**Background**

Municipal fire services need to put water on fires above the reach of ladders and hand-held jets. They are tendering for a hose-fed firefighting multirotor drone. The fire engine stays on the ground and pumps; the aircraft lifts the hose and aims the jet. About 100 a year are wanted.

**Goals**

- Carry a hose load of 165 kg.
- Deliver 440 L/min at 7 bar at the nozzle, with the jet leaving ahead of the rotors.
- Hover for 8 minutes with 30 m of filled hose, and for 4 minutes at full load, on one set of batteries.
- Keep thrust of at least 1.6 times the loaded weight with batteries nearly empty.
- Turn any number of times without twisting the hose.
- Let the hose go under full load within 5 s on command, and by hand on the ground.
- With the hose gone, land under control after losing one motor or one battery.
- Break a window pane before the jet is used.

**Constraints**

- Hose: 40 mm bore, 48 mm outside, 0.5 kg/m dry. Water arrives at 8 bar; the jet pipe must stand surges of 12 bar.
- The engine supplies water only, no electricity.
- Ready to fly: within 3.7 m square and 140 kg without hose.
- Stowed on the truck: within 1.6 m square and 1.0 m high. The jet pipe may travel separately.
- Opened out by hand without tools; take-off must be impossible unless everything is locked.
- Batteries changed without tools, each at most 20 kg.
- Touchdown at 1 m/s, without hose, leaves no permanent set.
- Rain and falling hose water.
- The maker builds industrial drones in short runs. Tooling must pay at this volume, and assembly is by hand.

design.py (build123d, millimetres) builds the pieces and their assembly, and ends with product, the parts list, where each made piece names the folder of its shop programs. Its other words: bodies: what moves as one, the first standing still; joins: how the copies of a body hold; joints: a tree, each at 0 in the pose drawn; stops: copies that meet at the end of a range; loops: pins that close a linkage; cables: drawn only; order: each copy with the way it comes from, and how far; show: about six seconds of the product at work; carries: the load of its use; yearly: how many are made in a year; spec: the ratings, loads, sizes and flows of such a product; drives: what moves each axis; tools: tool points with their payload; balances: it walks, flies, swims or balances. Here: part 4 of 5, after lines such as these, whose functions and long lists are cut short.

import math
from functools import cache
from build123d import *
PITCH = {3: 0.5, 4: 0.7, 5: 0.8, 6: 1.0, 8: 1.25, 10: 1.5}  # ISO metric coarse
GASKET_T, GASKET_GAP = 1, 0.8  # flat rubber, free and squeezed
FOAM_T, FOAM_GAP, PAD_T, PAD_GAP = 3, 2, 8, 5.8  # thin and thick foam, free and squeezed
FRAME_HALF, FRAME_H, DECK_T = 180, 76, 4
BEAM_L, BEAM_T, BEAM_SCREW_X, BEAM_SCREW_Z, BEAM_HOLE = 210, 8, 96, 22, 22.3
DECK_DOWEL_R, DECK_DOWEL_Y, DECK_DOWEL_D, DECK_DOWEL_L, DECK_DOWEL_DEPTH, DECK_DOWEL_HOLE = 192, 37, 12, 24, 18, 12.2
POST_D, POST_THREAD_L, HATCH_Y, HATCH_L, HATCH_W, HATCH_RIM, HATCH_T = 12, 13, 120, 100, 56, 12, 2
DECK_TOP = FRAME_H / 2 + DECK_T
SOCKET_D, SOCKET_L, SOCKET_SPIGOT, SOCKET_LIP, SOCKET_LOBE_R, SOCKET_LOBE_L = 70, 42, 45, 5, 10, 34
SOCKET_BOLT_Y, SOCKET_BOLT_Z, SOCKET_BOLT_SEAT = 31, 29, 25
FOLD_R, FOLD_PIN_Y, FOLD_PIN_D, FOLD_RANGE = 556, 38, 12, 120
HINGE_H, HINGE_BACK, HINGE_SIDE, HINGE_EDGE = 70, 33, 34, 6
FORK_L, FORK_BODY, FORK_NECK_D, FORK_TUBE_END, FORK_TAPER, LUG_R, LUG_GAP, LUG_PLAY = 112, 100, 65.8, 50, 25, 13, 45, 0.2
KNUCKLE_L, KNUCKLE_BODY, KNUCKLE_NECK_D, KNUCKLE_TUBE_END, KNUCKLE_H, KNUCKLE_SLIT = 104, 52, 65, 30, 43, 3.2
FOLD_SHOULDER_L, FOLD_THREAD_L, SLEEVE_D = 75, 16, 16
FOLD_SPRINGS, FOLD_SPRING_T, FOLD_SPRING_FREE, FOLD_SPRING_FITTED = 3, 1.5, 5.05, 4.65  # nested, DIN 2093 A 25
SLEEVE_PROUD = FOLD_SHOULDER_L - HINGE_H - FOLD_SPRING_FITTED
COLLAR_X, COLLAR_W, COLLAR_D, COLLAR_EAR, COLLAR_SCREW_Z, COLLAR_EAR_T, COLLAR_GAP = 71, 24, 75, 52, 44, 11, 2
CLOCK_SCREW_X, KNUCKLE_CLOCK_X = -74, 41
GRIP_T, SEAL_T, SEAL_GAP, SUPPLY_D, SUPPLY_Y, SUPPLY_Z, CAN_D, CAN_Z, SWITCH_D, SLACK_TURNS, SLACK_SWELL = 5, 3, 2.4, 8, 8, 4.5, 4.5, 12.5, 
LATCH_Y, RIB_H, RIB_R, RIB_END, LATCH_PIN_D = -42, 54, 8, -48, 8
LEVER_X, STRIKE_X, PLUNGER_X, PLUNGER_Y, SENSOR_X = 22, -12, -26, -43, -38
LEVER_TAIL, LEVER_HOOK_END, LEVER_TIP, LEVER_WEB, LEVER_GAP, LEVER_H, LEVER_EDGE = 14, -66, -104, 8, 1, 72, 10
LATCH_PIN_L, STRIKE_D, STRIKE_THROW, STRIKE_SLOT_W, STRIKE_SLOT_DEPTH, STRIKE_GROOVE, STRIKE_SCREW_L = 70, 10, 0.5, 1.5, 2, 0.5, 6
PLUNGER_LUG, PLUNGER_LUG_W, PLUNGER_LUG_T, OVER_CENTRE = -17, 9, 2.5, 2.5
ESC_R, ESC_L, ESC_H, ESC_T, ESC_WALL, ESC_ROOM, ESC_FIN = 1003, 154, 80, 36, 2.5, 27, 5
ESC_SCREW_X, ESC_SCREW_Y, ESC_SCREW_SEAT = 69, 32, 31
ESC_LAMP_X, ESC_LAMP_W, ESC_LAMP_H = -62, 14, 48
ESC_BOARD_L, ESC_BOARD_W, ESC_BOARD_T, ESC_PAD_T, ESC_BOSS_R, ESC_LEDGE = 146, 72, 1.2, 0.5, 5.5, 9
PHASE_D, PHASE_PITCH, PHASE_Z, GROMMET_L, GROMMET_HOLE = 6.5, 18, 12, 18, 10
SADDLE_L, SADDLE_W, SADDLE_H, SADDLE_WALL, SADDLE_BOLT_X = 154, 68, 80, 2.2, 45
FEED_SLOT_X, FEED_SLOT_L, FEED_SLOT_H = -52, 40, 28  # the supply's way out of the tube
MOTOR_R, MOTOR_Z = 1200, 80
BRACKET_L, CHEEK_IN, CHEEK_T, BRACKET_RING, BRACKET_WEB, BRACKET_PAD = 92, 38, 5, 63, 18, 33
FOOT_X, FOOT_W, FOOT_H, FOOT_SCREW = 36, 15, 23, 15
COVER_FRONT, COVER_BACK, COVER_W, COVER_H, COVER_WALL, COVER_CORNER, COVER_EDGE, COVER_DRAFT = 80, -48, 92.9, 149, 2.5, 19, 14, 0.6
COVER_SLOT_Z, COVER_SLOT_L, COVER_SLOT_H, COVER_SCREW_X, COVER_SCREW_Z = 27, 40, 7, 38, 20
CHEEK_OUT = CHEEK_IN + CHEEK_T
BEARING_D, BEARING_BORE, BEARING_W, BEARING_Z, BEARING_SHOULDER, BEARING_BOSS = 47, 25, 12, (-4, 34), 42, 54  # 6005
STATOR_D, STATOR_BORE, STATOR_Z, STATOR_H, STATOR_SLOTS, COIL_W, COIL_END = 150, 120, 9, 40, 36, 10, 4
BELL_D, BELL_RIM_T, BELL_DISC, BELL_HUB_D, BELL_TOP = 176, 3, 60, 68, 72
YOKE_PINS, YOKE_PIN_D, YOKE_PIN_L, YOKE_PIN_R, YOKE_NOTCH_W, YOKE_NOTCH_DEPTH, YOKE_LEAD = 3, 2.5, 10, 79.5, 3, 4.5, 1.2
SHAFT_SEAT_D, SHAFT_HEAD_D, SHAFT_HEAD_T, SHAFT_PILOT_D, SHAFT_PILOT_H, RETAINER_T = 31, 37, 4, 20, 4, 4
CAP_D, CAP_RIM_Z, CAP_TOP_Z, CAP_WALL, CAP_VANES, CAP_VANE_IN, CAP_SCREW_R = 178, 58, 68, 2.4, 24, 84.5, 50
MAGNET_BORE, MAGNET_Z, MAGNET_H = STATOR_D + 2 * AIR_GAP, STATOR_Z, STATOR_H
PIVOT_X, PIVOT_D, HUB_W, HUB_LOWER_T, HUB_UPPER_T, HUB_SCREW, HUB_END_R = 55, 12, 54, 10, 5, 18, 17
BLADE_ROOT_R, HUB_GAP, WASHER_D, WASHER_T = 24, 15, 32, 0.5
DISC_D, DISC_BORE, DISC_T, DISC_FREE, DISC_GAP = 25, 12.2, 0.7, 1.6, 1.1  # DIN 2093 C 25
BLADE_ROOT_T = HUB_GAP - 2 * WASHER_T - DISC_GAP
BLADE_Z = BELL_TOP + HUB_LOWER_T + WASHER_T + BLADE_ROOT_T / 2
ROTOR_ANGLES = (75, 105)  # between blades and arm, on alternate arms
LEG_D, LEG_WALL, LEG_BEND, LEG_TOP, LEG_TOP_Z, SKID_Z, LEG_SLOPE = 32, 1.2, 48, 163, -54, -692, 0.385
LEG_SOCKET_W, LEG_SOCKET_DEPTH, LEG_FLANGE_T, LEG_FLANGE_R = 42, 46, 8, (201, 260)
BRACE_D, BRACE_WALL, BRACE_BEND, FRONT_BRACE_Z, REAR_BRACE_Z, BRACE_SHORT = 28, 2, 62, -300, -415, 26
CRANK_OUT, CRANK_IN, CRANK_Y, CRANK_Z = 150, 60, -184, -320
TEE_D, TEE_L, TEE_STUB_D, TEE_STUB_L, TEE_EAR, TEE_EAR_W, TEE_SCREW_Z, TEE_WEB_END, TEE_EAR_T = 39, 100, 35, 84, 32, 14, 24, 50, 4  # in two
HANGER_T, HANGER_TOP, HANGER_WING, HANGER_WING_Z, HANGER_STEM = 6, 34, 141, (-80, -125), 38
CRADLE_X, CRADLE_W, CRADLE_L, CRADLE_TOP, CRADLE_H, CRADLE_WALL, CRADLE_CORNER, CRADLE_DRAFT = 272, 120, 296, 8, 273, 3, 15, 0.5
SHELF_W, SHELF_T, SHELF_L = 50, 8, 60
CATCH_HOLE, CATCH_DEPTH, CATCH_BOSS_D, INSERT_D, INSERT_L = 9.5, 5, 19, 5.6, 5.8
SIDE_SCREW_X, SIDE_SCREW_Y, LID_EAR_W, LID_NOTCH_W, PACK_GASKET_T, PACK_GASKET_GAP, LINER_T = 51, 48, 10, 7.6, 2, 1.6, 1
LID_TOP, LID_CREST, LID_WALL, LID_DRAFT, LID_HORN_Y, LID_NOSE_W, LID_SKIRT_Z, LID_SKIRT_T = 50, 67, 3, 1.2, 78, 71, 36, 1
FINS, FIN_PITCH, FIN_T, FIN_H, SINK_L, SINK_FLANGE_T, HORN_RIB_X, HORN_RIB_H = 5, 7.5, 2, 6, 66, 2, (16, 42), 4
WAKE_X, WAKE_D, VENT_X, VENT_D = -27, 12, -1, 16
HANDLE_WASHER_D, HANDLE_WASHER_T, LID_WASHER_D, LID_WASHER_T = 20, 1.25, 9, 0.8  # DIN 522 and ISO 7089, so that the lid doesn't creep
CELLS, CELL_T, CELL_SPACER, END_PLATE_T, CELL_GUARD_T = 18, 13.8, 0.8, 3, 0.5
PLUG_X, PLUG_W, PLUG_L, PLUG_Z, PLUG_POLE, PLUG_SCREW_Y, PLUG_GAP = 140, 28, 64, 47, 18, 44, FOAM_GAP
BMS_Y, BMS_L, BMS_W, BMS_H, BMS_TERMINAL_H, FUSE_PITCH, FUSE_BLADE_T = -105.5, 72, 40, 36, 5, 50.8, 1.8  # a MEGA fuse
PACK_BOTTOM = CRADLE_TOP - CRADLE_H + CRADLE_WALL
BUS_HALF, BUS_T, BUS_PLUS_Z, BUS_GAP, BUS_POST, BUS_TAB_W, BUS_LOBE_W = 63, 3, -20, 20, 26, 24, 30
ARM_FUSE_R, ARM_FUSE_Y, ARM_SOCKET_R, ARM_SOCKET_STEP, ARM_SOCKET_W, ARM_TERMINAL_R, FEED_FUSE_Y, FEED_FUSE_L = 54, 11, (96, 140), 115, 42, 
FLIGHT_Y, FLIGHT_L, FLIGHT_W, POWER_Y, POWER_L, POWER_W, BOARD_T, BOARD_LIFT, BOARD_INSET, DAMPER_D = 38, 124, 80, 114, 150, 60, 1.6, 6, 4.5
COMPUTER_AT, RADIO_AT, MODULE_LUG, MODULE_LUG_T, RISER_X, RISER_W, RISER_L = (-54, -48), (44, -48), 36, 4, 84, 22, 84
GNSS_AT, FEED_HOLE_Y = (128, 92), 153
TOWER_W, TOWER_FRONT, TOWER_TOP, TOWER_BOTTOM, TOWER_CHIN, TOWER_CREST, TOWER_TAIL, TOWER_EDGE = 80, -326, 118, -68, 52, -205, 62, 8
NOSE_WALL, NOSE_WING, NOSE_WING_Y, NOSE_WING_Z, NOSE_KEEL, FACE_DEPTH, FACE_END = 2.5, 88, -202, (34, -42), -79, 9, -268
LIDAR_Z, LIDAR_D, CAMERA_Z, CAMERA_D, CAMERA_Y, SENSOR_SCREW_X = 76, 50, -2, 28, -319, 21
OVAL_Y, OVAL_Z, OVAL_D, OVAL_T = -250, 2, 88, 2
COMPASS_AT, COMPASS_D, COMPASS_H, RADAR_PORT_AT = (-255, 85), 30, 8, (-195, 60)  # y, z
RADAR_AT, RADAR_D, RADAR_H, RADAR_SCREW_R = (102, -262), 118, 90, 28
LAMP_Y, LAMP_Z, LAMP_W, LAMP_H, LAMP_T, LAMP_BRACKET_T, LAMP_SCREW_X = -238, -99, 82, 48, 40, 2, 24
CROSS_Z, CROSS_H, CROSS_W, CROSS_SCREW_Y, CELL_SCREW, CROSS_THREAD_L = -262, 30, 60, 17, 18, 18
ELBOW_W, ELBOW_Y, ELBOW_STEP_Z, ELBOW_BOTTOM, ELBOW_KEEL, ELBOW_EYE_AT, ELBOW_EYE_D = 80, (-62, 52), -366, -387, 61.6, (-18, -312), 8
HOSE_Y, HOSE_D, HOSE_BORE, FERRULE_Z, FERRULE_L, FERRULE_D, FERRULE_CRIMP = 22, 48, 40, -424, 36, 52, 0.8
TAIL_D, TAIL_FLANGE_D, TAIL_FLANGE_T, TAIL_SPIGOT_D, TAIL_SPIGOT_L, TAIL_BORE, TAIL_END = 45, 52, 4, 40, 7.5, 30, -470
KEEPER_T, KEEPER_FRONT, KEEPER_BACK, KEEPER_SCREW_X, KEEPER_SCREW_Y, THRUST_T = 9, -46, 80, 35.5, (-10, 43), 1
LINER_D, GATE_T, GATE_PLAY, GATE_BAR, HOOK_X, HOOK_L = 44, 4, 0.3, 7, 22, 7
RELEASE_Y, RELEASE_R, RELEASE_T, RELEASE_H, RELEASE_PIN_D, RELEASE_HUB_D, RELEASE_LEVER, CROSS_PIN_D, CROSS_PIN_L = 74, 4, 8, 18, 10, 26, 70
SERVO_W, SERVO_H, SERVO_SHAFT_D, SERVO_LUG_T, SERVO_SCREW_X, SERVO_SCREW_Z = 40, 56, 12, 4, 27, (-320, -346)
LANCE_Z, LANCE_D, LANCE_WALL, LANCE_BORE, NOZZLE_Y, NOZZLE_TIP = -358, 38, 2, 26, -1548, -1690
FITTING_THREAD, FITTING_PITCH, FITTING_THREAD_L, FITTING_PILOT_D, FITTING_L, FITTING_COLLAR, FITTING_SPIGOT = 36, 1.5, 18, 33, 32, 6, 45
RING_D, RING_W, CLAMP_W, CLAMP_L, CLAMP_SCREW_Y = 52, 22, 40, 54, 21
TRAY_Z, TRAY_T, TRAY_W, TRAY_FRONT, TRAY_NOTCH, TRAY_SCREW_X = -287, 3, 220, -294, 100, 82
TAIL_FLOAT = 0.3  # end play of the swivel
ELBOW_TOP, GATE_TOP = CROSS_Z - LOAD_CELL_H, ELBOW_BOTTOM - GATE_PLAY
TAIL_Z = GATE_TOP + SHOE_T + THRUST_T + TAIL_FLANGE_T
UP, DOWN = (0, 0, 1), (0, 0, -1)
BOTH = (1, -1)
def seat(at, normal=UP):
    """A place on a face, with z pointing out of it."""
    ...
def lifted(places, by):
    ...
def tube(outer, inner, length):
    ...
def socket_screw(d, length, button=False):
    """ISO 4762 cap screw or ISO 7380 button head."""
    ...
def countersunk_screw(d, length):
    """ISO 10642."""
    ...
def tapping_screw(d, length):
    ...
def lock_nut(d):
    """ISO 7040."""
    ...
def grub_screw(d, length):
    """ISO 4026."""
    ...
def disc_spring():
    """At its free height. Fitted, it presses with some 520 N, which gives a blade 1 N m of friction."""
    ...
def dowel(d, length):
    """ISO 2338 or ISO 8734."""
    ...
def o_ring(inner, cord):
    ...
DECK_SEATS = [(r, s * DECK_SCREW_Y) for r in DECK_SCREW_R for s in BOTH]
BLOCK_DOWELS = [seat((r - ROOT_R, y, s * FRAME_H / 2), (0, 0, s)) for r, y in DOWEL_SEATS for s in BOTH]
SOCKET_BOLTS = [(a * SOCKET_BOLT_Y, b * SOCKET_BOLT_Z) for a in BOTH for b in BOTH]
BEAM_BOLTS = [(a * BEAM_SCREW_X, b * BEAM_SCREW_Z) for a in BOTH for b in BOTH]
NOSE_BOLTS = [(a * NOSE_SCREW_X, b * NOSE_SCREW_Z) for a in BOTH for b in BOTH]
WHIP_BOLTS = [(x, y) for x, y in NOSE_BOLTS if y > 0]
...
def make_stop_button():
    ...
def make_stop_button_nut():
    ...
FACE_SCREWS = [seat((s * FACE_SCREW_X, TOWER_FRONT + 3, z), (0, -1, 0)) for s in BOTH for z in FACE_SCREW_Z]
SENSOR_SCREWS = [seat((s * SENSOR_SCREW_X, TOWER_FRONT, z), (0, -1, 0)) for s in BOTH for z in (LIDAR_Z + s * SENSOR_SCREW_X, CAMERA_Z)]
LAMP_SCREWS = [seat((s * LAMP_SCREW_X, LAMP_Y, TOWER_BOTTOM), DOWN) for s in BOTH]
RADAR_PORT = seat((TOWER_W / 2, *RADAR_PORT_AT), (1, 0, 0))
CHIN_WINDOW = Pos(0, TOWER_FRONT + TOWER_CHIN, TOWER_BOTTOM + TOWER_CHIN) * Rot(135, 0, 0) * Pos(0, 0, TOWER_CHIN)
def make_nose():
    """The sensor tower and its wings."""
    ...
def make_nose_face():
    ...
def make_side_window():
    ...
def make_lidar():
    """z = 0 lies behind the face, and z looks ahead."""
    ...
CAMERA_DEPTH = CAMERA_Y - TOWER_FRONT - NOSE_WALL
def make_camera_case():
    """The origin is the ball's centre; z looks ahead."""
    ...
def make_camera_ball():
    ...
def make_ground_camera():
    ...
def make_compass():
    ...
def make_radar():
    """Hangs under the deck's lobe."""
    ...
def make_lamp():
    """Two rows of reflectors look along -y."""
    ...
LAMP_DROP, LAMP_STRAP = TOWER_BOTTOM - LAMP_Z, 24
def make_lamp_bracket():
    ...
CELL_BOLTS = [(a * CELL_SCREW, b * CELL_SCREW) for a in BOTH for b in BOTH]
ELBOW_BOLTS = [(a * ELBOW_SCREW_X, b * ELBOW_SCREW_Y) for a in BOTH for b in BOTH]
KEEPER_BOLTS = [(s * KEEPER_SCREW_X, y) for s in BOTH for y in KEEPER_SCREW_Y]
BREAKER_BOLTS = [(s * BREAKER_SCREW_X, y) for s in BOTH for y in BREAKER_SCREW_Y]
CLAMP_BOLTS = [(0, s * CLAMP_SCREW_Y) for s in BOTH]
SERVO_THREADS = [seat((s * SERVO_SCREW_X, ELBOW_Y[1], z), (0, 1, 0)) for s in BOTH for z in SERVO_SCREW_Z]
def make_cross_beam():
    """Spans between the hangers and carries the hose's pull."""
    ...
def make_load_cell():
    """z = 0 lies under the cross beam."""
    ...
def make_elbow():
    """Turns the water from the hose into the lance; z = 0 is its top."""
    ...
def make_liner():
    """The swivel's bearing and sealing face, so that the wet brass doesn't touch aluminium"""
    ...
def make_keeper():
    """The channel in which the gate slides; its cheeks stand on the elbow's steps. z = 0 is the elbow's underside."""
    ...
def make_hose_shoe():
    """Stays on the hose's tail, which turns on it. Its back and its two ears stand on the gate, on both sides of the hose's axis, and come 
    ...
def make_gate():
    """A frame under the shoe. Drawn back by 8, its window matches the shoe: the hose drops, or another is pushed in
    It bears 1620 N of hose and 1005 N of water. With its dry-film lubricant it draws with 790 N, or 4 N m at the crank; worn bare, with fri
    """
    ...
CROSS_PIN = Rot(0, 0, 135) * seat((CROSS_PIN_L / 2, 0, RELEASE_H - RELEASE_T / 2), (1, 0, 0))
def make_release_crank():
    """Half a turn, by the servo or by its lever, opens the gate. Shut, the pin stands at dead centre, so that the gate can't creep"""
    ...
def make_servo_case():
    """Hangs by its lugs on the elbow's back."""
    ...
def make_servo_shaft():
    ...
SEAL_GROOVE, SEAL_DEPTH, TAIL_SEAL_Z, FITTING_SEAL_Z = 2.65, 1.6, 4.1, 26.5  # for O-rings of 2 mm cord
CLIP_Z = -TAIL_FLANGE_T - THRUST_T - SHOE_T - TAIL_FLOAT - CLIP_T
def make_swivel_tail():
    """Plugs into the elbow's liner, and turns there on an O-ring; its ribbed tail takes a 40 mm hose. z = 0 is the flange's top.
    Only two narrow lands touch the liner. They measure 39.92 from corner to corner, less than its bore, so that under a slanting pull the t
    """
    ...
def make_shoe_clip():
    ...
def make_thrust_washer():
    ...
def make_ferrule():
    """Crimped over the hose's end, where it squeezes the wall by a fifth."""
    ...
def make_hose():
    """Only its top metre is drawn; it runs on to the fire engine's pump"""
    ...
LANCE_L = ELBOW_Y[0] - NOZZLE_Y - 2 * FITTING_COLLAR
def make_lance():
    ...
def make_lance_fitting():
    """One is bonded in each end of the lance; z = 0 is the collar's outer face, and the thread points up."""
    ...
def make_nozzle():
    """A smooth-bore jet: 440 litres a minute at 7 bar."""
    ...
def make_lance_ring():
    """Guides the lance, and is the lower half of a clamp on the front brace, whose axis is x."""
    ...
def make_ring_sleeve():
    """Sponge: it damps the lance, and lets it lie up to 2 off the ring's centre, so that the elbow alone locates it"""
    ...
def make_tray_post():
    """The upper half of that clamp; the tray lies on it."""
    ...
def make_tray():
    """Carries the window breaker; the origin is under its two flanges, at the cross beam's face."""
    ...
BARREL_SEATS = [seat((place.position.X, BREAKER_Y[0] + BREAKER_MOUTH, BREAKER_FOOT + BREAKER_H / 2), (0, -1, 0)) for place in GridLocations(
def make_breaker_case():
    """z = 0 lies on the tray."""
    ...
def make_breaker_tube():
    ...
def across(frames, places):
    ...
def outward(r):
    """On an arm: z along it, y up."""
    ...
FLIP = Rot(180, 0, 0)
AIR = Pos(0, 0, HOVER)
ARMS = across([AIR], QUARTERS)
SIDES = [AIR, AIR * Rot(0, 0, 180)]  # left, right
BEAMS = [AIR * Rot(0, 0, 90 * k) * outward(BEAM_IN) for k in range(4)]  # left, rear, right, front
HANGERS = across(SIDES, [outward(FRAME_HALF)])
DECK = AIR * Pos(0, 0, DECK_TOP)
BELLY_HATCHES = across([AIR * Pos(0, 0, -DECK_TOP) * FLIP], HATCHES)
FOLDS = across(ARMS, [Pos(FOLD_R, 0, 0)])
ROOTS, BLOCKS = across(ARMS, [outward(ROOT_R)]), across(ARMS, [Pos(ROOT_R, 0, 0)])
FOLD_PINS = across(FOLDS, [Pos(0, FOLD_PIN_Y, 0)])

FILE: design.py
LEVERS = across(FOLDS, [Pos(LEVER_X, LATCH_Y, 0)])
ARM_PLUNGERS = across(FOLDS, [Pos(PLUNGER_X, PLUNGER_Y, LEVER_H / 2)])
COLLARS = across(ARMS, [outward(FOLD_R + COLLAR_X) * Rot(0, 0, a) for a in (0, 180)])
ESC_SIDES = [Pos(ESC_R, 0, 0) * Rot(90 * s, 0, 0) * Pos(0, 0, SADDLE_W / 2 + GASKET_GAP) for s in BOTH]  # for the upper, the lower motor
ESCS = across(ARMS, ESC_SIDES)
ESC_BOARDS = across(ESCS, [Pos(0, 0, ESC_ROOM - ESC_PAD_T) * FLIP])
PODS = across(ARMS, [Pos(MOTOR_R, 0, 0)])
MOTORS = across(PODS, [Pos(0, 0, MOTOR_Z), FLIP * Pos(0, 0, MOTOR_Z)])  # upper, lower
ROTOR_ANGLE = [ROTOR_ANGLES[m // 2 % 2] for m in range(8)]
LOWER = [m % 2 for m in range(8)]
CCW = [(m // 2 + m) % 2 == 0 for m in range(8)]
ROTORS = [MOTORS[m] * Rot(0, 0, BOTH[LOWER[m]] * ROTOR_ANGLE[m]) for m in range(8)]
HUBS = across(ROTORS, [Pos(0, 0, BELL_TOP)])
BLADES = [[PODS[m // 2] * Pos(0, 0, BOTH[LOWER[m]] * (MOTOR_Z + BLADE_Z)) * Rot(0, 0, ROTOR_ANGLE[m] + a) * Pos(PIVOT_X, 0, 0) for a in (0, 180)] for m in range(8)]
PACKS = across(SIDES, [Pos(CRADLE_X, 0, 0)])
PACK_SINKS = across(PACKS, [Pos(0, BMS_Y, LID_CREST - LID_WALL)])
PACK_CONTROLLERS = across(PACK_SINKS, [Pos(0, 0, -SINK_FLANGE_T) * FLIP])
FUSES = across(PACK_CONTROLLERS, [FUSE_PLACE])
PACK_ENDS = across(PACKS, [Rot(0, 0, a) * Pos(0, -END_PLATE_Y, CELL_Z + CELL_H / 2) * Rot(90, 0, 0) for a in (0, 180)])  # z points away from the cells
PACK_SOCKETS = across(SIDES, [Pos(PLUG_X, 0, FRAME_H / 2)])
PACK_PLUNGERS = [PACKS[0] * CRADLE_CATCHES[1], PACKS[1] * CRADLE_CATCHES[0]]
PLUNGER_LUGS = across(ARM_PLUNGERS + PACK_PLUNGERS, [Pos(PLUNGER_LUG, 0, 0)])
TEES = [AIR * Plane((s * leg_at(z), e * leg_at(z), z), x_dir=(-s, 0, 0), z_dir=(0, -e * LEG_SLOPE, 1)).location for e, z in ((1, REAR_BRACE_Z), (-1, FRONT_BRACE_Z)) for s in BOTH]
FRONT_BRACE = AIR * Plane((0, -leg_at(FRONT_BRACE_Z), FRONT_BRACE_Z), x_dir=(1, 0, 0), z_dir=Vector(1, 0, 0).cross(CRANK)).location
AHEAD = Rot(90, 0, 0)  # turns z to look along -y
CAMERA = AIR * Pos(0, CAMERA_Y, CAMERA_Z) * AHEAD
LAMP = AIR * Pos(0, LAMP_Y, LAMP_Z)
CLAMP = AIR * Pos(0, CRANK_Y, CRANK_Z)
TAIL = AIR * Pos(0, HOSE_Y, TAIL_Z)
RELEASE = AIR * Pos(0, RELEASE_Y, ELBOW_BOTTOM)
FITTINGS = [AIR * Pos(0, ELBOW_Y[0], LANCE_Z) * Rot(-90, 0, 0), AIR * Pos(0, NOZZLE_Y, LANCE_Z) * AHEAD]
BUS_PLUS, BUS_MINUS = AIR * Pos(0, 0, BUS_PLUS_Z), AIR * Pos(0, 0, BUS_MINUS_Z)
ARM_SOCKETS = across(ARMS, [Pos(0, 0, -FRAME_H / 2)])
ARM_FUSES = across(ARMS, [Pos(r + FUSE_PITCH / 2, y, BUS_PLUS_Z + BUS_T) for r, y in FUSE_BOLTS])
WHIPS = [BEAMS[1] * Pos(x, y, BEAM_T) for x, y in WHIP_BOLTS]
COMPASS = AIR * seat((NOSE_WALL - TOWER_W / 2, *COMPASS_AT), (1, 0, 0))


def copies(part, places):
    return [place * part for place in places]


def on_top(frame, points, z):
    return [frame * Pos(x, y, z) for x, y in points]


def under(frame, points, z):
    return [frame * Pos(x, y, z) * FLIP for x, y in points]


def each(frames, function, *args):
    return [place for frame in frames for place in function(frame, *args)]


if __name__ == "__main__":
    assembly = Compound(children=[
        *copies(make_corner_block(), BLOCKS),  # Corner block
        *copies(dowel(DECK_DOWEL_D, DECK_DOWEL_L), across(BLOCKS, lifted(BLOCK_DOWELS, -DECK_DOWEL_DEPTH))),  # Deck dowel
        *copies(make_root_seal(), lifted(ROOTS, -SOCKET_SPIGOT - (SEAL_T + SEAL_GAP) / 2)),  # Root seal
        BEAMS[1] * make_beam(),  # Beam-1
        BEAMS[3] * make_front_beam(),  # Front beam-1
        *copies(make_side_beam(), BEAMS[::2]),  # Side beam
        *copies(socket_screw(8, 25), each(BEAMS[1::2], on_top, BEAM_BOLTS, BEAM_T)),  # Beam screw
        *copies(make_deck_gasket(), across(BEAMS, BEAM_LEDGES)),  # Deck gasket
        AIR * Pos(0, 0, -DECK_TOP) * make_lower_deck(),  # Lower deck-1
        AIR * Pos(*PAYLOAD_HOLE, -FRAME_H / 2) * make_belly_seal(),  # Belly seal-1
        AIR * Pos(0, 0, -FRAME_H / 2) * make_bus_guard(),  # Bus guard-1

        DECK * Pos(0, FEED_HOLE_Y) * make_deck_grommet(),  # Deck grommet-1
        AIR * Pos(0, 0, FRAME_H / 2) * make_upper_deck(),  # Upper deck-1
        AIR * make_deck_post(),  # Deck post-1
        *copies(socket_screw(6, 14, True), each(ARMS, on_top, DECK_SEATS, DECK_TOP) + [DECK, AIR * Pos(0, 0, -DECK_TOP) * FLIP]),  # Deck screw
        *copies(socket_screw(4, 12, True), on_top(DECK, DECK_EDGE_HOLES, 0) + under(AIR, DECK_EDGE_HOLES, -DECK_TOP)),  # Deck edge screw
        *copies(make_hatch(), lifted(BELLY_HATCHES, GASKET_GAP)),  # Hatch
        *copies(make_drain_valve(), lifted(BELLY_HATCHES, GASKET_GAP)),  # Drain valve
        *copies(make_hatch_gasket(), lifted(BELLY_HATCHES, GASKET_GAP - GASKET_T)),  # Hatch gasket
        *copies(socket_screw(4, 8, True), each(BELLY_HATCHES, on_top, HATCH_SCREWS, GASKET_GAP + HATCH_T)),  # Hatch screw
        *copies(make_hanger(), HANGERS),  # Hanger
        *copies(socket_screw(8, 30), each(HANGERS, on_top, BEAM_BOLTS, HANGER_T)),  # Hanger screw

        *copies(make_root_socket(), ROOTS),  # Root socket
        *copies(socket_screw(8, 40), each(ROOTS, on_top, SOCKET_BOLTS, SOCKET_BOLT_SEAT)),  # Root screw
        *copies(make_inner_tube(), across(ARMS, [outward(INNER_START)])),  # Inner tube
        *copies(make_fork(), FOLDS),  # Fork
        *copies(socket_screw(5, 8, True), across(FOLDS, [Pos(CLOCK_SCREW_X, 0, HINGE_H / 2)]) + across(ROOTS, [ROOT_CLOCK])),  # Clocking screw
        *copies(make_strike_pin(), across(FOLDS, [Pos(STRIKE_X, LATCH_Y, 0)])),  # Strike pin
        *copies(grub_screw(5, STRIKE_SCREW_L), across(FOLDS, [STRIKE_LOCK * Pos(0, 0, -STRIKE_LOCK_DEPTH)])),  # Strike screw
        *copies(make_latch_sensor(), across(FOLDS, [seat((SENSOR_X, RIB_OUT, 0), (0, -1, 0))])),  # Latch sensor
        *copies(make_fold_pin(), lifted(FOLD_PINS, HINGE_H / 2 + FOLD_SPRING_FITTED)),  # Fold pin
        *copies(make_fold_spring(), lifted(FOLD_PINS, HINGE_H / 2)),  # Fold spring
        *copies(make_fold_sleeve(), lifted(FOLD_PINS, -LUG_GAP / 2)),  # Fold sleeve
        *copies(lock_nut(10), across(FOLD_PINS, [Pos(0, 0, -HINGE_H / 2 - SLEEVE_PROUD) * FLIP])),  # Fold nut
        *copies(make_knuckle(), FOLDS),  # Knuckle
        *copies(socket_screw(5, 10, True), across(FOLDS, [Pos(KNUCKLE_CLOCK_X, 0, HINGE_H / 2)])),  # Knuckle screw
        *copies(make_bush(), across(FOLD_PINS, [turn * Pos(0, 0, KNUCKLE_H / 2) for turn in (Rot(), FLIP)])),  # Fold bush
        *copies(make_cable_grip(), across(ARMS, [outward(OUTER_START - GRIP_T)])),  # Cable grip
        *copies(make_lever(), LEVERS),  # Lever
        *copies(dowel(LATCH_PIN_D, LATCH_PIN_L), across(LEVERS, [Pos(0, 0, -LATCH_PIN_L / 2)])),  # Lever pin
        *copies(make_plunger_body(), ARM_PLUNGERS + PACK_PLUNGERS),  # Plunger body
        *copies(make_plunger_pin(), ARM_PLUNGERS + PACK_PLUNGERS),  # Plunger pin
        *copies(socket_screw(4, 8), lifted(PLUNGER_LUGS, PLUNGER_LUG_T)),  # Plunger screw
        *copies(make_collar(), COLLARS),  # Collar
        *copies(socket_screw(6, 20), across(COLLARS, [seat((COLLAR_EAR_T, COLLAR_SCREW_Z, 0), (1, 0, 0))])),  # Collar screw
        *copies(make_outer_tube(), across(ARMS, [outward(OUTER_START)])),  # Outer tube
        *copies(make_tube_plug(), across(ARMS, [outward(MOTOR_R + BRACKET_L / 2 - SEAL_T - 1)])),  # Tube plug

        *copies(make_saddle(), across(ARMS, [outward(ESC_R)])),  # Saddle
        *copies(socket_screw(6, 90), across(ARMS, [Pos(ESC_R + SADDLE_BOLT_X, 0, SADDLE_H / 2)])),  # Saddle bolt
        *copies(lock_nut(6), across(ARMS, [Pos(ESC_R + SADDLE_BOLT_X, 0, -SADDLE_H / 2) * FLIP])),  # Saddle nut
        *copies(make_esc_case(), ESCS),  # Controller case
        *copies(make_controller_gasket(), lifted(ESCS, -(GASKET_T + GASKET_GAP) / 2)),  # Controller gasket
        *copies(make_feed_seal(), across(ESCS, [Pos(FEED_SLOT_X, 0, -GASKET_GAP) * FLIP])),  # Feed seal
        *copies(make_thermal_pad(), lifted(ESC_BOARDS, -ESC_PAD_T)),  # Thermal pad
        *copies(make_esc_board(), ESC_BOARDS),  # Controller board
        *copies(socket_screw(3, 6), each(ESC_BOARDS, on_top, ESC_BOARD_SCREWS, ESC_BOARD_T)),  # Controller board screw
        *copies(make_phase_grommet(), across(ESCS, [Pos(0, 0, PHASE_Z) * outward(ESC_L / 2)])),  # Phase grommet
        *copies(make_arm_lamp(), across(ESCS, [Pos(ESC_LAMP_X, 0, ESC_T - ESC_FIN)])),  # Arm lamp
        *copies(socket_screw(4, 40), each(ESCS, on_top, ESC_SCREWS, ESC_SCREW_SEAT)),  # Controller screw

        *copies(make_pod_bracket(), across(ARMS, [outward(MOTOR_R)])),  # Pod bracket
        *copies(socket_screw(6, 75), across(PODS, [Pos(0, 0, BRACKET_PAD)])),  # Pod bolt
        *copies(lock_nut(6), across(PODS, [Pos(0, 0, -BRACKET_PAD) * FLIP])),  # Pod nut
        *copies(make_pod_cover(), PODS),  # Pod cover
        *copies(socket_screw(4, 8, True), across(PODS, COVER_HOLES)),  # Cover screw
        *copies(make_position_light(), across(PODS, [Pos(0, 0, COVER_SLOT_Z) * outward(COVER_FRONT - COVER_WALL)])),  # Position light

        *copies(make_motor_base(), MOTORS),  # Motor base
        *copies(socket_screw(8, 20, True), across(MOTORS, [seat((x * FOOT_X, s * CHEEK_OUT, -FOOT_SCREW), (0, s, 0)) for s in BOTH for x in BOTH])),  # Motor screw
        *copies(make_stator(), across(MOTORS, [Pos(0, 0, STATOR_Z)])),  # Stator
        *copies(make_bearing_ring(False), across(MOTORS, [Pos(0, 0, z) for z in BEARING_Z])),  # Bearing outer
        *copies(make_bearing_ring(True), across(MOTORS, [Pos(0, 0, z) for z in BEARING_Z])),  # Bearing inner
        *copies(make_bearing_spacer(), lifted(MOTORS, BEARING_Z[0] + BEARING_W)),  # Bearing spacer
        *copies(make_shaft(), ROTORS),  # Shaft
        *copies(make_retainer(), across(ROTORS, [Pos(0, 0, BEARING_Z[0])])),  # Retainer
        *copies(socket_screw(8, 16, True), across(ROTORS, [Pos(0, 0, BEARING_Z[0] - RETAINER_T) * FLIP])),  # Retainer screw
        *copies(make_bell(), ROTORS),  # Bell
        *copies(make_yoke(), ROTORS),  # Yoke
        *copies(dowel(YOKE_PIN_D, YOKE_PIN_L), across(ROTORS, lifted(YOKE_PIN_SEATS, -YOKE_PIN_L))),  # Yoke pin
        *copies(make_magnets(), across(ROTORS, [Pos(0, 0, MAGNET_Z)])),  # Magnet set
        *copies(make_fan_cap(), ROTORS),  # Fan cap
        *copies(socket_screw(4, 8, True), across(ROTORS, lifted(CAP_SCREWS, BELL_DISC + CAP_WALL))),  # Cap screw
        *copies(make_hub(), HUBS),  # Hub
        *copies(make_hub_plate(), lifted(HUBS, HUB_LOWER_T + HUB_GAP)),  # Hub plate
        *copies(socket_screw(6, 40), each(HUBS, on_top, HUB_SCREWS, HUB_LOWER_T + HUB_GAP + HUB_UPPER_T)),  # Hub screw
        *copies(make_pivot_screw(), each(HUBS, on_top, PIVOTS, HUB_LOWER_T + HUB_GAP + HUB_UPPER_T)),  # Pivot screw
        *copies(make_blade_washer(), across(sum(BLADES, []), [Pos(0, 0, BLADE_ROOT_T / 2), Pos(0, 0, -BLADE_ROOT_T / 2 - WASHER_T)])),  # Blade washer
        *copies(disc_spring(), each(HUBS, on_top, PIVOTS, HUB_LOWER_T + HUB_GAP - (DISC_GAP + DISC_FREE) / 2)),  # Disc spring
        *copies(make_blade_ccw(), [place for m in range(8) if CCW[m] for place in BLADES[m]]),  # Blade CCW
        *copies(make_blade_cw(), [place for m in range(8) if not CCW[m] for place in BLADES[m]]),  # Blade CW

        *copies(make_leg_loop(), across(SIDES, [LOOP_PLACE])),  # Leg loop
        *copies(make_leg_socket(), across(ARMS, [LEG_FLANGE])),  # Leg socket
        *copies(socket_screw(6, 50), across(ARMS, [LEG_BOLT])),  # Leg bolt
        *copies(lock_nut(6), across(ARMS, [LEG_BOLT * Pos(0, 0, -LEG_SOCKET_W) * FLIP])),  # Leg nut
        *copies(socket_screw(6, 22), each(ARMS, under, DECK_SEATS, -DECK_TOP - LEG_FLANGE_T)),  # Leg socket screw
        *copies(make_tee_half(), TEES),  # Tee half
        *copies(make_tee_cap(), TEES),  # Tee cap
        *copies(socket_screw(4, 16), across(TEES, TEE_SCREWS)),  # Tee screw
        *copies(lock_nut(4), across(TEES, [place * FLIP for place in lifted(TEE_SCREWS, -2 * TEE_EAR_T)])),  # Tee nut
        AIR * Pos(0, leg_at(REAR_BRACE_Z), REAR_BRACE_Z) * outward(-REAR_BRACE_L / 2) * make_rear_brace(),  # Rear brace-1
        FRONT_BRACE * make_front_brace(),  # Front brace-1

        *copies(make_cradle(), PACKS),  # Cradle
        *copies(make_cradle_shelf(), across(SIDES, [Pos(HANGER_OUT, 0, SHELF_Z) * AHEAD])),  # Cradle shelf
        *copies(make_insert(), PLUNGER_LUGS[4:]),  # Catch insert
        *copies(tapping_screw(5.5, 32), each(HANGERS, under, CRADLE_BOLTS, 0)),  # Cradle screw
        *copies(make_pack_case(), lifted(PACKS, CASE_Z)),  # Pack case
        *copies(make_pack_foot(), lifted(PACKS, PACK_BOTTOM)),  # Pack foot
        *copies(make_pack_gasket(), lifted(PACKS, LID_Z - (PACK_GASKET_T + PACK_GASKET_GAP) / 2)),  # Pack gasket
        *copies(countersunk_screw(4, 12), each(PACKS, under, PACK_SCREWS, PACK_BOTTOM)),  # Foot screw
        *copies(make_cell_pad(), lifted(PACKS, FOOT_TOP)),  # Cell pad
        *copies(make_cells(), lifted(PACKS, CELL_Z)),  # Cell stack
        *copies(make_cell_liner(), across(PACKS, [Rot(0, 0, a) * Pos(0, 0, CELL_Z + CELL_H / 2) * outward(CELL_W / 2) for a in (0, 180)])),  # Cell liner
        *copies(make_end_plate(), PACK_ENDS),  # End plate
        *copies(make_end_pad(), lifted(PACK_ENDS, -PAD_T)),  # End pad
        *copies(make_cell_guard(), lifted(PACKS, CELL_TOP)),  # Cell guard
        *copies(make_top_pad(), lifted(PACKS, CELL_TOP + CELL_GUARD_T)),  # Top pad
        *copies(make_pack_controller(), PACK_CONTROLLERS),  # Pack controller
        *copies(make_pack_sink(), PACK_SINKS),  # Pack sink
        *copies(panel_unit(WAKE_D, 2.5, 18), across(PACKS, [WAKE_SEAT])),  # Wake button
        *copies(panel_nut(WAKE_D), across(PACKS, lifted([WAKE_SEAT], -LID_WALL))),  # Wake button nut
        *copies(panel_unit(VENT_D, 5, 9), across(PACKS, [VENT_SEAT])),  # Pack vent
        *copies(panel_nut(VENT_D), across(PACKS, lifted([VENT_SEAT], -LID_WALL))),  # Pack vent nut
        *copies(make_fuse(), FUSES),  # Fuse
        *copies(socket_screw(8, 12, True), each(FUSES, on_top, FUSE_ENDS, FUSE_BLADE_T)),  # Fuse screw
        *copies(make_pack_lid(), PACKS),  # Pack lid
        *copies(tube(LID_WASHER_D, 4.3, LID_WASHER_T), each(PACKS, on_top, PACK_SCREWS, WELL_Z)),  # Lid washer
        *copies(socket_screw(4, 12), each(PACKS, on_top, PACK_SCREWS, WELL_Z + LID_WASHER_T)),  # Lid screw
        *copies(tube(7, 3.2, 0.5), each(PACKS, on_top, SIDE_SCREWS, WELL_Z)),  # Lid side washer
        *copies(socket_screw(3, 12), each(PACKS, on_top, SIDE_SCREWS, WELL_Z + 0.5)),  # Lid side screw
        *copies(make_pack_handle(), lifted(PACKS, WELL_Z)),  # Pack handle
        *copies(tube(HANDLE_WASHER_D, 6.4, HANDLE_WASHER_T), each(PACKS, under, HANDLE_FEET, LID_Z)),  # Handle washer
        *copies(socket_screw(6, 16, True), each(PACKS, under, HANDLE_FEET, LID_Z - HANDLE_WASHER_T)),  # Handle screw
        *copies(make_pack_plug(), across(SIDES, [Pos(PLUG_X, 0, PLUG_Z)])),  # Pack plug
        *copies(make_pack_socket(), PACK_SOCKETS),  # Pack socket
        *copies(make_socket_gasket(), lifted(PACK_SOCKETS, SNOUT_TOP)),  # Socket gasket
        *copies(socket_screw(4, 10, True), on_top(DECK, PLUG_SCREWS, 0)),  # Socket screw

        *copies(make_insulator(), on_top(AIR, BUS_POSTS, -FRAME_H / 2)),  # Insulator
        *copies(socket_screw(5, 10), under(AIR, BUS_POSTS, -DECK_TOP)),  # Insulator screw
        *copies(socket_screw(5, 8), on_top(BUS_PLUS, BUS_POSTS, BUS_T) + under(BUS_PLUS, [(0, FEED_FUSE_Y)], 0)),  # Busbar screw
        BUS_PLUS * make_plus_busbar(),  # Plus busbar-1
        BUS_MINUS * make_minus_busbar(),  # Minus busbar-1
        *copies(make_arm_socket(), ARM_SOCKETS),  # Arm socket
        *copies(socket_screw(5, 10), under(AIR, ARM_SOCKET_HOLES, -DECK_TOP)),  # Arm socket screw

        *copies(make_fuse(), ARM_FUSES),  # Arm fuse
        *copies(socket_screw(8, 16, True), each(ARM_FUSES, on_top, FUSE_ENDS[1:], FUSE_BLADE_T)),  # Fuse bolt
        *copies(lock_nut(8), each(ARM_FUSES, under, FUSE_ENDS[1:], -BUS_T)),  # Fuse nut
        BUS_PLUS * Pos(0, FEED_FUSE_Y, BUS_T) * make_feed_fuse(),  # Feed fuse-1
        *copies(socket_screw(8, 12, True), each(ARM_FUSES, on_top, FUSE_ENDS[:1], FUSE_BLADE_T) + across(ARM_SOCKETS, lifted(ARM_TERMINALS[2:], BUS_T)) + across(PACK_SOCKETS, lifted(SOCKET_POSTS, BUS_T))),  # Terminal screw
        *copies(make_standoff(), on_top(DECK, STANDOFFS, 0)),  # Standoff
        *copies(make_damper(), on_top(DECK, DAMPERS, 0)),  # Board damper
        DECK * Pos(0, FLIGHT_Y, BOARD_LIFT) * make_flight_board(),  # Flight board-1
        DECK * Pos(0, POWER_Y, BOARD_LIFT) * make_power_board(),  # Power board-1
        *copies(socket_screw(3, 6), on_top(DECK, DAMPERS + STANDOFFS, BOARD_LIFT + BOARD_T)),  # Board screw
        DECK * Pos(*COMPUTER_AT) * module(56, 22),  # Computer-1
        DECK * Pos(*RADIO_AT) * module(40, 16),  # Radio-1
        *copies(socket_screw(4, 8, True), on_top(DECK, MODULE_SCREWS, MODULE_LUG_T)),  # Module screw
        AIR * make_hood(),  # Hood-1
        DECK * make_hood_gasket(),  # Hood gasket-1
        AIR * Pos(0, NOSE_TAIL_Y, 0) * AHEAD * make_port_seal(),  # Port seal-1
        *copies(socket_screw(4, 8, True), on_top(DECK, HOOD_SCREWS, 4)),  # Hood screw
        *copies(make_gnss_antenna(), on_top(DECK, GNSS_PLACES, 0)),  # Satellite antenna
        *copies(make_link_antenna(), WHIPS),  # Link antenna
        BEAMS[1] * Pos(0, 0, BEAM_T) * make_stop_button(),  # Stop button-1
        BEAMS[1] * make_stop_button_nut(),  # Stop button nut-1

        AIR * make_nose(),  # Nose-1
        AIR * RADAR_PORT * make_radar_grommet(),  # Radar grommet-1
        *copies(socket_screw(5, 10), [AIR * seat((x, -FRAME_HALF - NOSE_WALL, z), (0, -1, 0)) for x, z in NOSE_BOLTS]),  # Nose screw
        AIR * make_nose_face(),  # Nose face-1
        *copies(tapping_screw(2.9, 19), across([AIR], FACE_SCREWS)),  # Face screw
        *copies(make_side_window(), [AIR * seat((s * TOWER_W / 2, OVAL_Y, OVAL_Z), (s, 0, 0)) for s in BOTH]),  # Side window
        AIR * Pos(0, TOWER_FRONT + NOSE_WALL, LIDAR_Z) * AHEAD * make_lidar(),  # Lidar-1
        CAMERA * make_camera_case(),  # Camera case-1
        CAMERA * make_camera_ball(),  # Camera ball-1
        *copies(socket_screw(3, 8, True), across([AIR], SENSOR_SCREWS)),  # Sensor screw
        AIR * CHIN_WINDOW * make_ground_camera(),  # Ground camera-1
        COMPASS * make_compass(),  # Compass-1
        AIR * Pos(*RADAR_AT, FRAME_H / 2) * make_radar(),  # Radar-1
        *copies(socket_screw(4, 10, True), on_top(DECK, RADAR_SCREWS, 0)),  # Radar screw
        LAMP * Pos(0, 0, LAMP_DROP) * make_lamp_bracket(),  # Lamp bracket-1
        *copies(tapping_screw(4.2, 13), across([AIR], lifted(LAMP_SCREWS, LAMP_BRACKET_T))),  # Lamp bracket screw
        LAMP * make_lamp(),  # Flood lamp-1
        *copies(socket_screw(5, 10, True), [LAMP * seat((s * (LAMP_W / 2 + LAMP_BRACKET_T), 0, 0), (s, 0, 0)) for s in BOTH]),  # Lamp screw

        AIR * Pos(0, 0, CROSS_Z) * make_cross_beam(),  # Cross beam-1
        *copies(socket_screw(8, 30), each(HANGERS, on_top, CROSS_BOLTS, HANGER_T + SHELF_T)),  # Cross beam screw
        AIR * Pos(0, 0, CROSS_Z) * make_load_cell(),  # Load cell-1
        *copies(socket_screw(8, 30), on_top(AIR, CELL_BOLTS, CROSS_Z + CROSS_H / 2)),  # Load cell screw
        AIR * Pos(0, 0, ELBOW_TOP) * make_elbow(),  # Elbow-1
        *copies(socket_screw(6, 25), on_top(AIR, ELBOW_BOLTS, ELBOW_TOP + 13)),  # Elbow screw
        AIR * Pos(0, 0, ELBOW_BOTTOM) * make_keeper(),  # Keeper-1
        *copies(socket_screw(5, 40), under(AIR, KEEPER_BOLTS, ELBOW_BOTTOM - KEEPER_T)),  # Keeper screw
        TAIL * Pos(0, 0, TAIL_FLOAT) * make_liner(),  # Swivel liner-1
        AIR * Pos(0, 0, GATE_TOP - GATE_T) * make_gate(),  # Gate-1
        RELEASE * make_release_crank(),  # Release crank-1
        RELEASE * Pos(0, -RELEASE_R, -GATE_T) * dowel(RELEASE_PIN_D, RELEASE_T + GATE_T),  # Crank pin-1
        RELEASE * CROSS_PIN * FLIP * dowel(CROSS_PIN_D, CROSS_PIN_L),  # Cross pin-1
        RELEASE * make_servo_shaft(),  # Servo shaft-1
        AIR * make_servo_case(),  # Servo case-1
        *copies(socket_screw(5, 12, True), across([AIR], lifted(SERVO_THREADS, SERVO_LUG_T))),  # Servo screw
        TAIL * make_swivel_tail(),  # Swivel tail-1
        TAIL * Pos(0, 0, -TAIL_FLANGE_T - THRUST_T) * make_thrust_washer(),  # Thrust washer-1
        AIR * Pos(0, HOSE_Y, GATE_TOP) * make_hose_shoe(),  # Hose shoe-1
        TAIL * Pos(0, 0, CLIP_Z) * make_shoe_clip(),  # Shoe clip-1
        TAIL * Pos(0, 0, TAIL_SEAL_Z) * o_ring(36.5, 2),  # Tail seal-1
        Pos(0, HOSE_Y, 0) * make_hose(),  # Hose-1
        AIR * Pos(0, HOSE_Y, FERRULE_Z) * make_ferrule(),  # Ferrule-1
        *copies(make_lance_fitting(), FITTINGS),  # Lance fitting
        *copies(o_ring(29.5, 2), lifted(FITTINGS, FITTING_SEAL_Z)),  # Lance seal
        FITTINGS[0] * Pos(0, 0, -FITTING_COLLAR - LANCE_L) * make_lance(),  # Lance-1
        FITTINGS[1] * FLIP * make_nozzle(),  # Nozzle-1
        CLAMP * make_lance_ring(),  # Lance ring-1
        AIR * Pos(0, CRANK_Y + RING_W / 2, LANCE_Z) * AHEAD * make_ring_sleeve(),  # Ring sleeve-1
        CLAMP * make_tray_post(),  # Tray post-1
        AIR * Pos(0, -CROSS_W / 2, TRAY_Z) * make_tray(),  # Tray-1
        *copies(socket_screw(5, 50, True), on_top(CLAMP, CLAMP_BOLTS, TRAY_Z + TRAY_T - CRANK_Z)),  # Clamp screw
        *copies(socket_screw(6, 12), [AIR * seat((s * TRAY_SCREW_X, -CROSS_W / 2 - TRAY_T, CROSS_Z + CROSS_H / 2), (0, -1, 0)) for s in BOTH]),  # Tray screw
        AIR * Pos(0, 0, TRAY_Z + TRAY_T) * make_breaker_case(),  # Breaker case-1
        *copies(make_breaker_tube(), across([AIR * Pos(0, 0, TRAY_Z + TRAY_T)], BARREL_SEATS)),  # Breaker tube
        *copies(socket_screw(5, 10, True), under(AIR, BREAKER_BOLTS, TRAY_Z)),  # Breaker screw
    ])


# The product

BLACK, GRAPHITE, GREY, RED = "#232325 anodised aluminium", "#3a3a3d anodised aluminium", "#b9bac0 plastic", "#a51d1c anodised aluminium"
AL6061, AL7075, AL6063, AL5052 = "aluminium 6061-T6", "aluminium 7075-T6", "aluminium 6063-T6", "aluminium 5052-H32"
STAINLESS = ("stainless steel 303", "stainless steel")


def thread(d, start, end, male=False, pitch=None):
    return {"male": male, "d": d, "pitch": pitch or PITCH[d], "from": list(start), "to": list(end)}


def holes(d, places, depth, pitch=None):
    return [thread(d, place.position, (place * Pos(0, 0, -depth)).position, False, pitch) for place in places]


MADE = {
    "Corner block": (AL6061, BLACK), "Beam": (AL6061, BLACK), "Front beam": (AL6061, BLACK), "Side beam": (AL6061, BLACK),
    "Lower deck": (AL6061, BLACK), "Upper deck": (AL6061, BLACK), "Hanger": (AL6061, BLACK), "Cradle shelf": (AL6061, BLACK), "Pack sink": (AL6061, "#85827f anodised aluminium"),
    "Hatch": (AL5052, BLACK), "Deck post": (AL6061, BLACK), "Strike pin": ("alloy steel 42CrMo4", "blackened steel"), "Fold sleeve": STAINLESS,
    "Root socket": (AL7075, GRAPHITE), "Fork": (AL7075, GRAPHITE), "Knuckle": (AL7075, GRAPHITE), "Lever": (AL7075, GRAPHITE), "Collar": (AL7075, GRAPHITE),
    **dict.fromkeys(("Cable grip", "Root seal", "Tube plug", "Feed seal", "Controller gasket", "Hatch gasket", "Pack gasket"), ("rubber EPDM", "black rubber")),
    **dict.fromkeys(("Cell pad", "Deck gasket", "End pad", "Top pad", "Hood gasket", "Port seal", "Socket gasket"), ("foam", "black foam")),
    **dict.fromkeys(("End plate", "Cell guard", "Bus guard"), ("PC V0", "black plastic")),
    "Saddle": (AL6063, BLACK), "Controller case": (AL6061, GRAPHITE),
    "Controller board": ("FR4", "green"), "Phase grommet": ("rubber EPDM", "black rubber"), "Pod bracket": (AL6061, GRAPHITE), "Pod cover": ("ASA", GREY),
    "Motor base": (AL6061, BLACK), "Shaft": ("alloy steel 42CrMo4", "blackened steel"), "Retainer": STAINLESS, "Bearing spacer": STAINLESS, "Bell": (AL7075, BLACK),
    "Yoke": ("mild steel S235", "#3a3a3d paint"), "Fan cap": ("PA6-GF30", "#1d1d1f plastic"), "Hub": (AL7075, BLACK), "Hub plate": (AL7075, BLACK),
    "Leg loop": ("alloy steel 42CrMo4", "#343437 paint"), "Leg socket": (AL6061, BLACK), "Tee half": ("PA6-GF30", "#3a3a3d plastic"), "Tee cap": ("PA6-GF30", "#3a3a3d plastic"),
    "Rear brace": (AL6061, "#232325 paint"), "Front brace": (AL6061, "#232325 paint"),
    "Cradle": ("PA6-GF30", "#48484a plastic"), "Pack case": (AL6063, "#85827f anodised aluminium"), "Pack foot": (AL5052, GRAPHITE), "Pack lid": ("PC-ABS V0", "#857b75 plastic"),
    "Plus busbar": ("copper", "#b3261e paint"), "Minus busbar": ("copper", "#232325 paint"), "Flight board": ("FR4", "green"), "Power board": ("FR4", "green"), "Hood": ("PA12", GREY),
    "Nose": ("PA12", GREY), "Nose face": ("PA12", "#444448 plastic"), "Side window": ("PC", "#404147 plastic"), "Lamp bracket": (AL5052, BLACK),
    "Cross beam": (AL6061, BLACK), "Elbow": (AL6061, RED), "Keeper": (AL6061, BLACK), "Swivel tail": ("brass C360", "brass"), "Ferrule": ("aluminium 6061-T4", RED),
    "Swivel liner": ("stainless steel 316", "stainless steel"), "Gate": ("stainless steel 420", "#3a3a3d paint"), "Hose shoe": ("stainless steel 420", "stainless steel"), "Release crank": (AL7075, BLACK),
    "Lance fitting": (AL6061, RED), "Lance": (AL6061, RED), "Nozzle": (AL6061, RED), "Lance ring": (AL6061, BLACK), "Tray post": (AL6061, BLACK), "Tray": (AL5052, BLACK)}

STANDARD = {
    "Beam screw": "ISO4762 M8x25", "Deck screw": "ISO7380 M6x14", "Hanger screw": "ISO4762 M8x30", "Root screw": "ISO4762 M8x40", "Clocking screw": "ISO7380 M5x8",
    "Deck edge screw": "ISO7380 M4x12", "Plunger screw": "ISO4762 M4x8", "Lid side screw": "ISO4762 M3x12", "Lid side washer": "ISO7089 M3",
    "Deck dowel": "ISO2338 12x24", "Knuckle screw": "ISO7380 M5x10", "Arm socket screw": "ISO4762 M5x10", "Fuse bolt": "ISO7380 M8x16", "Fuse nut": "ISO7040 M8",
    "Hatch screw": "ISO7380 M4x8", "Strike screw": "ISO4026 M5x6", "Fold nut": "ISO7040 M10", "Collar screw": "ISO4762 M6x20", "Saddle bolt": "ISO4762 M6x90", "Saddle nut": "ISO7040 M6",
    "Controller board screw": "ISO4762 M3x6", "Controller screw": "ISO4762 M4x40", "Pod bolt": "ISO4762 M6x75", "Pod nut": "ISO7040 M6", "Cover screw": "ISO7380 M4x8",
    "Motor screw": "ISO7380 M8x20", "Retainer screw": "ISO7380 M8x16", "Cap screw": "ISO7380 M4x8",
    "Yoke pin": "ISO2338 2.5x10", "Cross pin": "ISO2338 4x24", "Servo screw": "ISO7380 M5x12", "Busbar screw": "ISO4762 M5x8",
    "Hub screw": "ISO4762 M6x40", "Leg bolt": "ISO4762 M6x50", "Leg nut": "ISO7040 M6", "Leg socket screw": "ISO4762 M6x22", "Tee screw": "ISO4762 M4x16", "Tee nut": "ISO10511 M4",
    "Cradle screw": "TAPPING 5.5x32", "Foot screw": "ISO10642 M4x12", "Lid screw": "ISO4762 M4x12", "Lid washer": "ISO7089 M4", "Handle screw": "ISO7380 M6x16", "Socket screw": "ISO7380 M4x10", "Insulator screw": "ISO4762 M5x10",
    "Terminal screw": "ISO7380 M8x12", "Fuse screw": "ISO7380 M8x12", "Board screw": "ISO4762 M3x6", "Module screw": "ISO7380 M4x8",
    "Hood screw": "ISO7380 M4x8", "Nose screw": "ISO4762 M5x10", "Face screw": "TAPPING 2.9x19", "Sensor screw": "ISO7380 M3x8", "Radar screw": "ISO7380 M4x10",
    "Lamp bracket screw": "TAPPING 4.2x13", "Lamp screw": "ISO7380 M5x10", "Cross beam screw": "ISO4762 M8x30", "Load cell screw": "ISO4762 M8x30", "Elbow screw": "ISO4762 M6x25",
    "Keeper screw": "ISO4762 M5x40", "Tail seal": "ORING 36.5x2", "Lance seal": "ORING 29.5x2", "Clamp screw": "ISO7380 M5x50", "Tray screw": "ISO4762 M6x12",
    "Breaker screw": "ISO7380 M5x10"}

GRADES = {"screw": " A4-80", "bolt": " A4-80", "nut": " stainless", "washer": " stainless"}  # screws in metal are fitted with thread locker
PLUNGER, GIMBAL = "flange-mounted spring latch plunger, 12 mm spigot, bevelled 8 mm pin, 7 mm stroke", "pilot camera on a tilt servo gimbal 12 V 3 W, Ethernet video"
SERVO = "sealed geared servo actuator 12 V 2 A, 20 N m peak, 12 mm cross-drilled shaft"
PROPELLER = "folding propeller blade for a 1560 mm rotor, {}, carbon fibre and epoxy laminate on a foam core, steel root bush, balanced in pairs"
MOTOR = "frameless outrunner motor 150 x 40, 36 coils, 42 N48SH magnets, 55 rpm/V, 75 V"
BEARING = "sealed deep-groove ball bearing 6005-2RS C4, 25 x 47 x 12"
UNITS = {  # name in the trade, finish, material, grams, threads
    "Inner tube": ("roll-wrapped carbon fibre tube 60 x 3 with an insulating glass outer ply, cut, drilled and edge-sealed", "#1c1c1e plastic", "carbon fibre", 205),
    "Outer tube": ("roll-wrapped carbon fibre tube 55 x 3 with an insulating glass outer ply, cut, drilled and edge-sealed", "#1c1c1e plastic", "carbon fibre", 490),
    "Blade CCW": (PROPELLER.format("anticlockwise"), "#1d1d1f plastic", "carbon fibre", 380),
    "Blade CW": (PROPELLER.format("clockwise"), "#1d1d1f plastic", "carbon fibre", 380),
    "Latch sensor": ("inductive proximity switch 6.5 mm 12 V, 2 mm range on all metals", "stainless steel", "stainless steel 304", 4),
    "Lever pin": ("hardened stainless dowel pin ISO 8734 8 x 70", "stainless steel", "stainless steel 420", 27),
    "Crank pin": ("hardened stainless dowel pin ISO 8734 10 x 12", "stainless steel", "stainless steel 420", 7),
    "Deck grommet": ("flanged rubber cable bush 18 x 14", "black rubber", "rubber EPDM", 1),
    "Belly seal": ("slit rubber cable seal for an 18 mm hole, three 4 mm ways", "black rubber", "rubber EPDM", 2.6),
    "Radar grommet": ("slit rubber cable grommet for a 12 mm hole, one 4 mm way", "black rubber", "rubber EPDM", 0.9),
    "Drain valve": ("push-in rubber duckbill drain valve for an 8 mm hole", "black rubber", "rubber EPDM", 0.4),
    "Thermal pad": ("two-part thermal gap filler, 6 W/mK, insulating, 0.5 thick as cured", "grey rubber", "silicone", 14),
    "Cell liner": ("two-part thermal gap filler, 2 W/mK, insulating and flame-retardant, 1 thick as cured", "grey rubber", "silicone", 131),
    "Wake button": ("sealed momentary push button 12 mm, IP67, with a charge light", "black plastic", "PA6", 6, [thread(WAKE_D, (0, 0, 0), (0, 0, -12), True, 0.75)]),
    "Wake button nut": ("panel nut M12 x 0.75", "nickel", "brass C360", 2, [thread(WAKE_D, (0, 0, 0), (0, 0, -3), False, 0.75)]),
    "Pack vent": ("sealed battery vent M16 x 1.5 with a breathing membrane that bursts at 0.2 bar", "black plastic", "PA6", 4, [thread(VENT_D, (0, 0, 0), (0, 0, -9), True, 1.5)]),
    "Pack vent nut": ("panel nut M16 x 1.5", "nickel", "brass C360", 3, [thread(VENT_D, (0, 0, 0), (0, 0, -3), False, 1.5)]),
    "Shoe clip": ("light spiral retaining ring for a 45 mm shaft, 43.6 x 48 x 1", "stainless steel", "stainless spring steel 301", 2.5),
    "Fold bush": ("flanged wrapped bronze bush ISO 3547 12 x 14 x 12", "bronze", "phosphor bronze", 5),
    "Fold spring": ("three nested disc springs DIN 2093 A 25, 25 x 12.2 x 1.5", "blackened steel", "spring steel", 13),
    "Catch insert": ("knurled heat-set insert M4 x 5.8", "brass", "brass C360", 0.7, holes(4, [Pos()], INSERT_L)),
    "Plunger body": (PLUNGER, "blackened steel", "stainless steel 304", 11),
    "Plunger pin": (PLUNGER, "black plastic", "stainless steel 304", 16),
    "Arm lamp": ("sealed LED marker lamp 12 V 1 W", "white plastic", "PC", 6),
    "Position light": ("sealed LED position light 12 V 1 W, two separate strings", "#303034 plastic", "PC", 8),
    "Stator": (MOTOR, "copper", "electrical steel M270-35A", 1750),
    "Magnet set": (MOTOR, "nickel", "NdFeB", 330),
    "Bearing outer": (BEARING, "steel", "bearing steel 100Cr6", 50),
    "Bearing inner": (BEARING, "steel", "bearing steel 100Cr6", 30),
    "Pivot screw": ("low-head shoulder screw 12 x 20, M10 x 10, class 12.9", "blackened steel", "alloy steel 42CrMo4", 34,
                    [thread(10, (0, 0, -HUB_GAP - HUB_UPPER_T), (0, 0, -HUB_GAP - HUB_UPPER_T - HUB_LOWER_T), True)]),
    "Fold pin": ("low-head shoulder screw 12 x 75, M10 x 16, class 12.9", "blackened steel", "alloy steel 42CrMo4", 83, [thread(10, (0, 0, -FOLD_SHOULDER_L), (0, 0, -FOLD_SHOULDER_L - FOLD_THREAD_L), True)]),
    "Blade washer": ("steel-backed PTFE thrust washer 12 x 32 x 0.5", "stainless steel", "stainless steel 304", 1.8),
    "Disc spring": ("disc spring DIN 2093 C 25, 25 x 12.2 x 0.7", "blackened steel", "spring steel", 2.1),
    "Thrust washer": ("steel-backed PTFE thrust washer 45 x 52 x 1", "stainless steel", "stainless steel 304", 3),
    "Handle washer": ("large stainless washer DIN 522, 6.4 x 20 x 1.25", "stainless steel", "stainless steel 304", 2.8),
    "Ring sleeve": ("closed-cell EPDM sponge sleeve 36 x 44 x 22", "black foam", "foam", 2),
    "Servo case": (SERVO, BLACK, AL6061, 330),
    "Servo shaft": (SERVO, "stainless steel", "stainless steel 420", 31),
    "Cell stack": ("18S stack of 34 Ah lithium pouch cells, 66.6 V, 15 C, 35 C peak, with thermistors and foam spacers", "aluminium", "lithium cells", 10800),
    "Pack controller": ("18S battery management module 75 V, 500 A, 1200 A peak, with protection, precharge, solid-state main switch on an aluminium base, wake input and isolated CAN", "black plastic", "PC V0", 320, holes(8, FUSE_TERMINALS, 12)),
    "Pack handle": ("tubular bow handle 130 x 67, 19 mm grip, tapped M6", "#857b75 paint", AL6061, 75, holes(6, [seat((x, y, 0), DOWN) for x, y in HANDLE_FEET], 15)),
    "Pack plug": ("blind-mate battery plug 500 A, 1200 A peak, with floating tapered 12 mm pins and signal pins", "black plastic", "PA6-GF30 V0", 100),
    "Pack socket": ("sealed blind-mate battery socket 500 A, 1200 A peak, with signal pins and M8 posts", "black plastic", "PA6-GF30 V0", 150,
                    holes(4, SOCKET_THREADS, 6) + holes(8, SOCKET_POSTS, 12)),
    "Insulator": ("busbar insulator M5, 18 x 18", "#8a2a20 plastic", "bakelite", 9, holes(5, [Pos(0, 0, BUS_PLUS_Z + FRAME_H / 2), FLIP], 7)),
    "Arm socket": ("power socket for four keyed single-pole plugs 15 across, 75 V, 175 A and 350 A peak a pole, with M8 terminals", "#e0a81c plastic", "PA6-GF30 V0", 110,
                   holes(8, ARM_TERMINALS, 12) + holes(5, ARM_SOCKET_THREADS, 8)),
    "Fuse": ("MEGA bolt-down fuse 600 A 120 V", "black plastic", "copper", 16),
    "Arm fuse": ("MEGA bolt-down fuse 175 A 120 V", "black plastic", "copper", 14),
    "Feed fuse": ("bolt-on fuse holder with a 10 A 125 V DC fuse", "black plastic", "PA6-GF30 V0", 18, holes(5, [FLIP], 7)),
    "Standoff": ("hexagon standoff M3 x 6, male and female", "nickel", "brass C360", 1.2, [thread(3, (0, 0, 0), (0, 0, -4), True), thread(3, (0, 0, BOARD_LIFT), (0, 0, 1))]),
    "Board damper": ("silicone gel vibration mount 7 x 6, M3 male and female", "grey rubber", "silicone", 0.8, [thread(3, (0, 0, 0), (0, 0, -4), True), thread(3, (0, 0, BOARD_LIFT), (0, 0, 1))]),
    "Computer": ("perception computer module 12 V 15 W, three Ethernet ports and USB", GRAPHITE, AL6061, 130),
    "Radio": ("control and video radio with 4G modem 12 V 8 W, Ethernet", GRAPHITE, AL6061, 60),
    "Satellite antenna": ("active helical RTK satellite antenna, M12 stud", "black plastic", "ASA", 35, [thread(12, (0, 0, 0), (0, 0, -8), True, 1)]),
    "Link antenna": ("stub antenna 2.4 GHz, M5 stud", "black plastic", "TPE", 12, [thread(5, (0, 0, 0), (0, 0, -BEAM_T), True)]),
    "Stop button": ("guarded latching stop button 22 mm, two break contacts", "red plastic", "PA6", 35, [thread(22, (0, 0, 0), (0, 0, -18), True, 1)]),
    "Stop button nut": ("panel nut M22 x 1", "black plastic", "PA6", 2, [thread(22, (0, 0, 0), (0, 0, -5), False, 1)]),
    "Lidar": ("dome LiDAR 360 x 90 deg 12 V 8 W, Ethernet", "#101012 plastic", AL6061, 230, holes(3, [Pos(s * SENSOR_SCREW_X, s * SENSOR_SCREW_X, 0) for s in BOTH], 7)),
    "Camera case": (GIMBAL, "black plastic", "ABS", 40, holes(3, [Pos(s * SENSOR_SCREW_X, 0, CAMERA_DEPTH) for s in BOTH], 7)),
    "Camera ball": (GIMBAL, "#55555a plastic", "ABS", 16),
    "Ground camera": ("USB barrel camera 14 mm 5 V", "#101012 plastic", AL6061, 5),
    "Compass": ("three-axis CAN magnetometer 12 V 0.3 W", "black plastic", "ABS", 9),
    "Radar": ("millimetre-wave phased-array radar 12 V 12 W", GREY, "ASA", 520, holes(4, [Pos(x - RADAR_AT[0], y - RADAR_AT[1], 0) for x, y in RADAR_SCREWS], 9)),
    "Flood lamp": ("LED flood lamp 12 V 20 W", "#d5d9e6 plastic", AL6061, 190, holes(5, [seat((s * LAMP_W / 2, 0, 0), (s, 0, 0)) for s in BOTH], 9)),
    "Load cell": ("block load cell 5 kN with amplifier 12 V", BLACK, AL7075, 560, holes(8, [Pos(x, y, 0) for x, y in CELL_BOLTS], 18)),
    "Hose": ("high-pressure fire hose 40 x 48, 4 MPa working pressure", "#c9c9c6 plastic", "rubber EPDM", 540),  # a double polyester jacket on a rubber lining
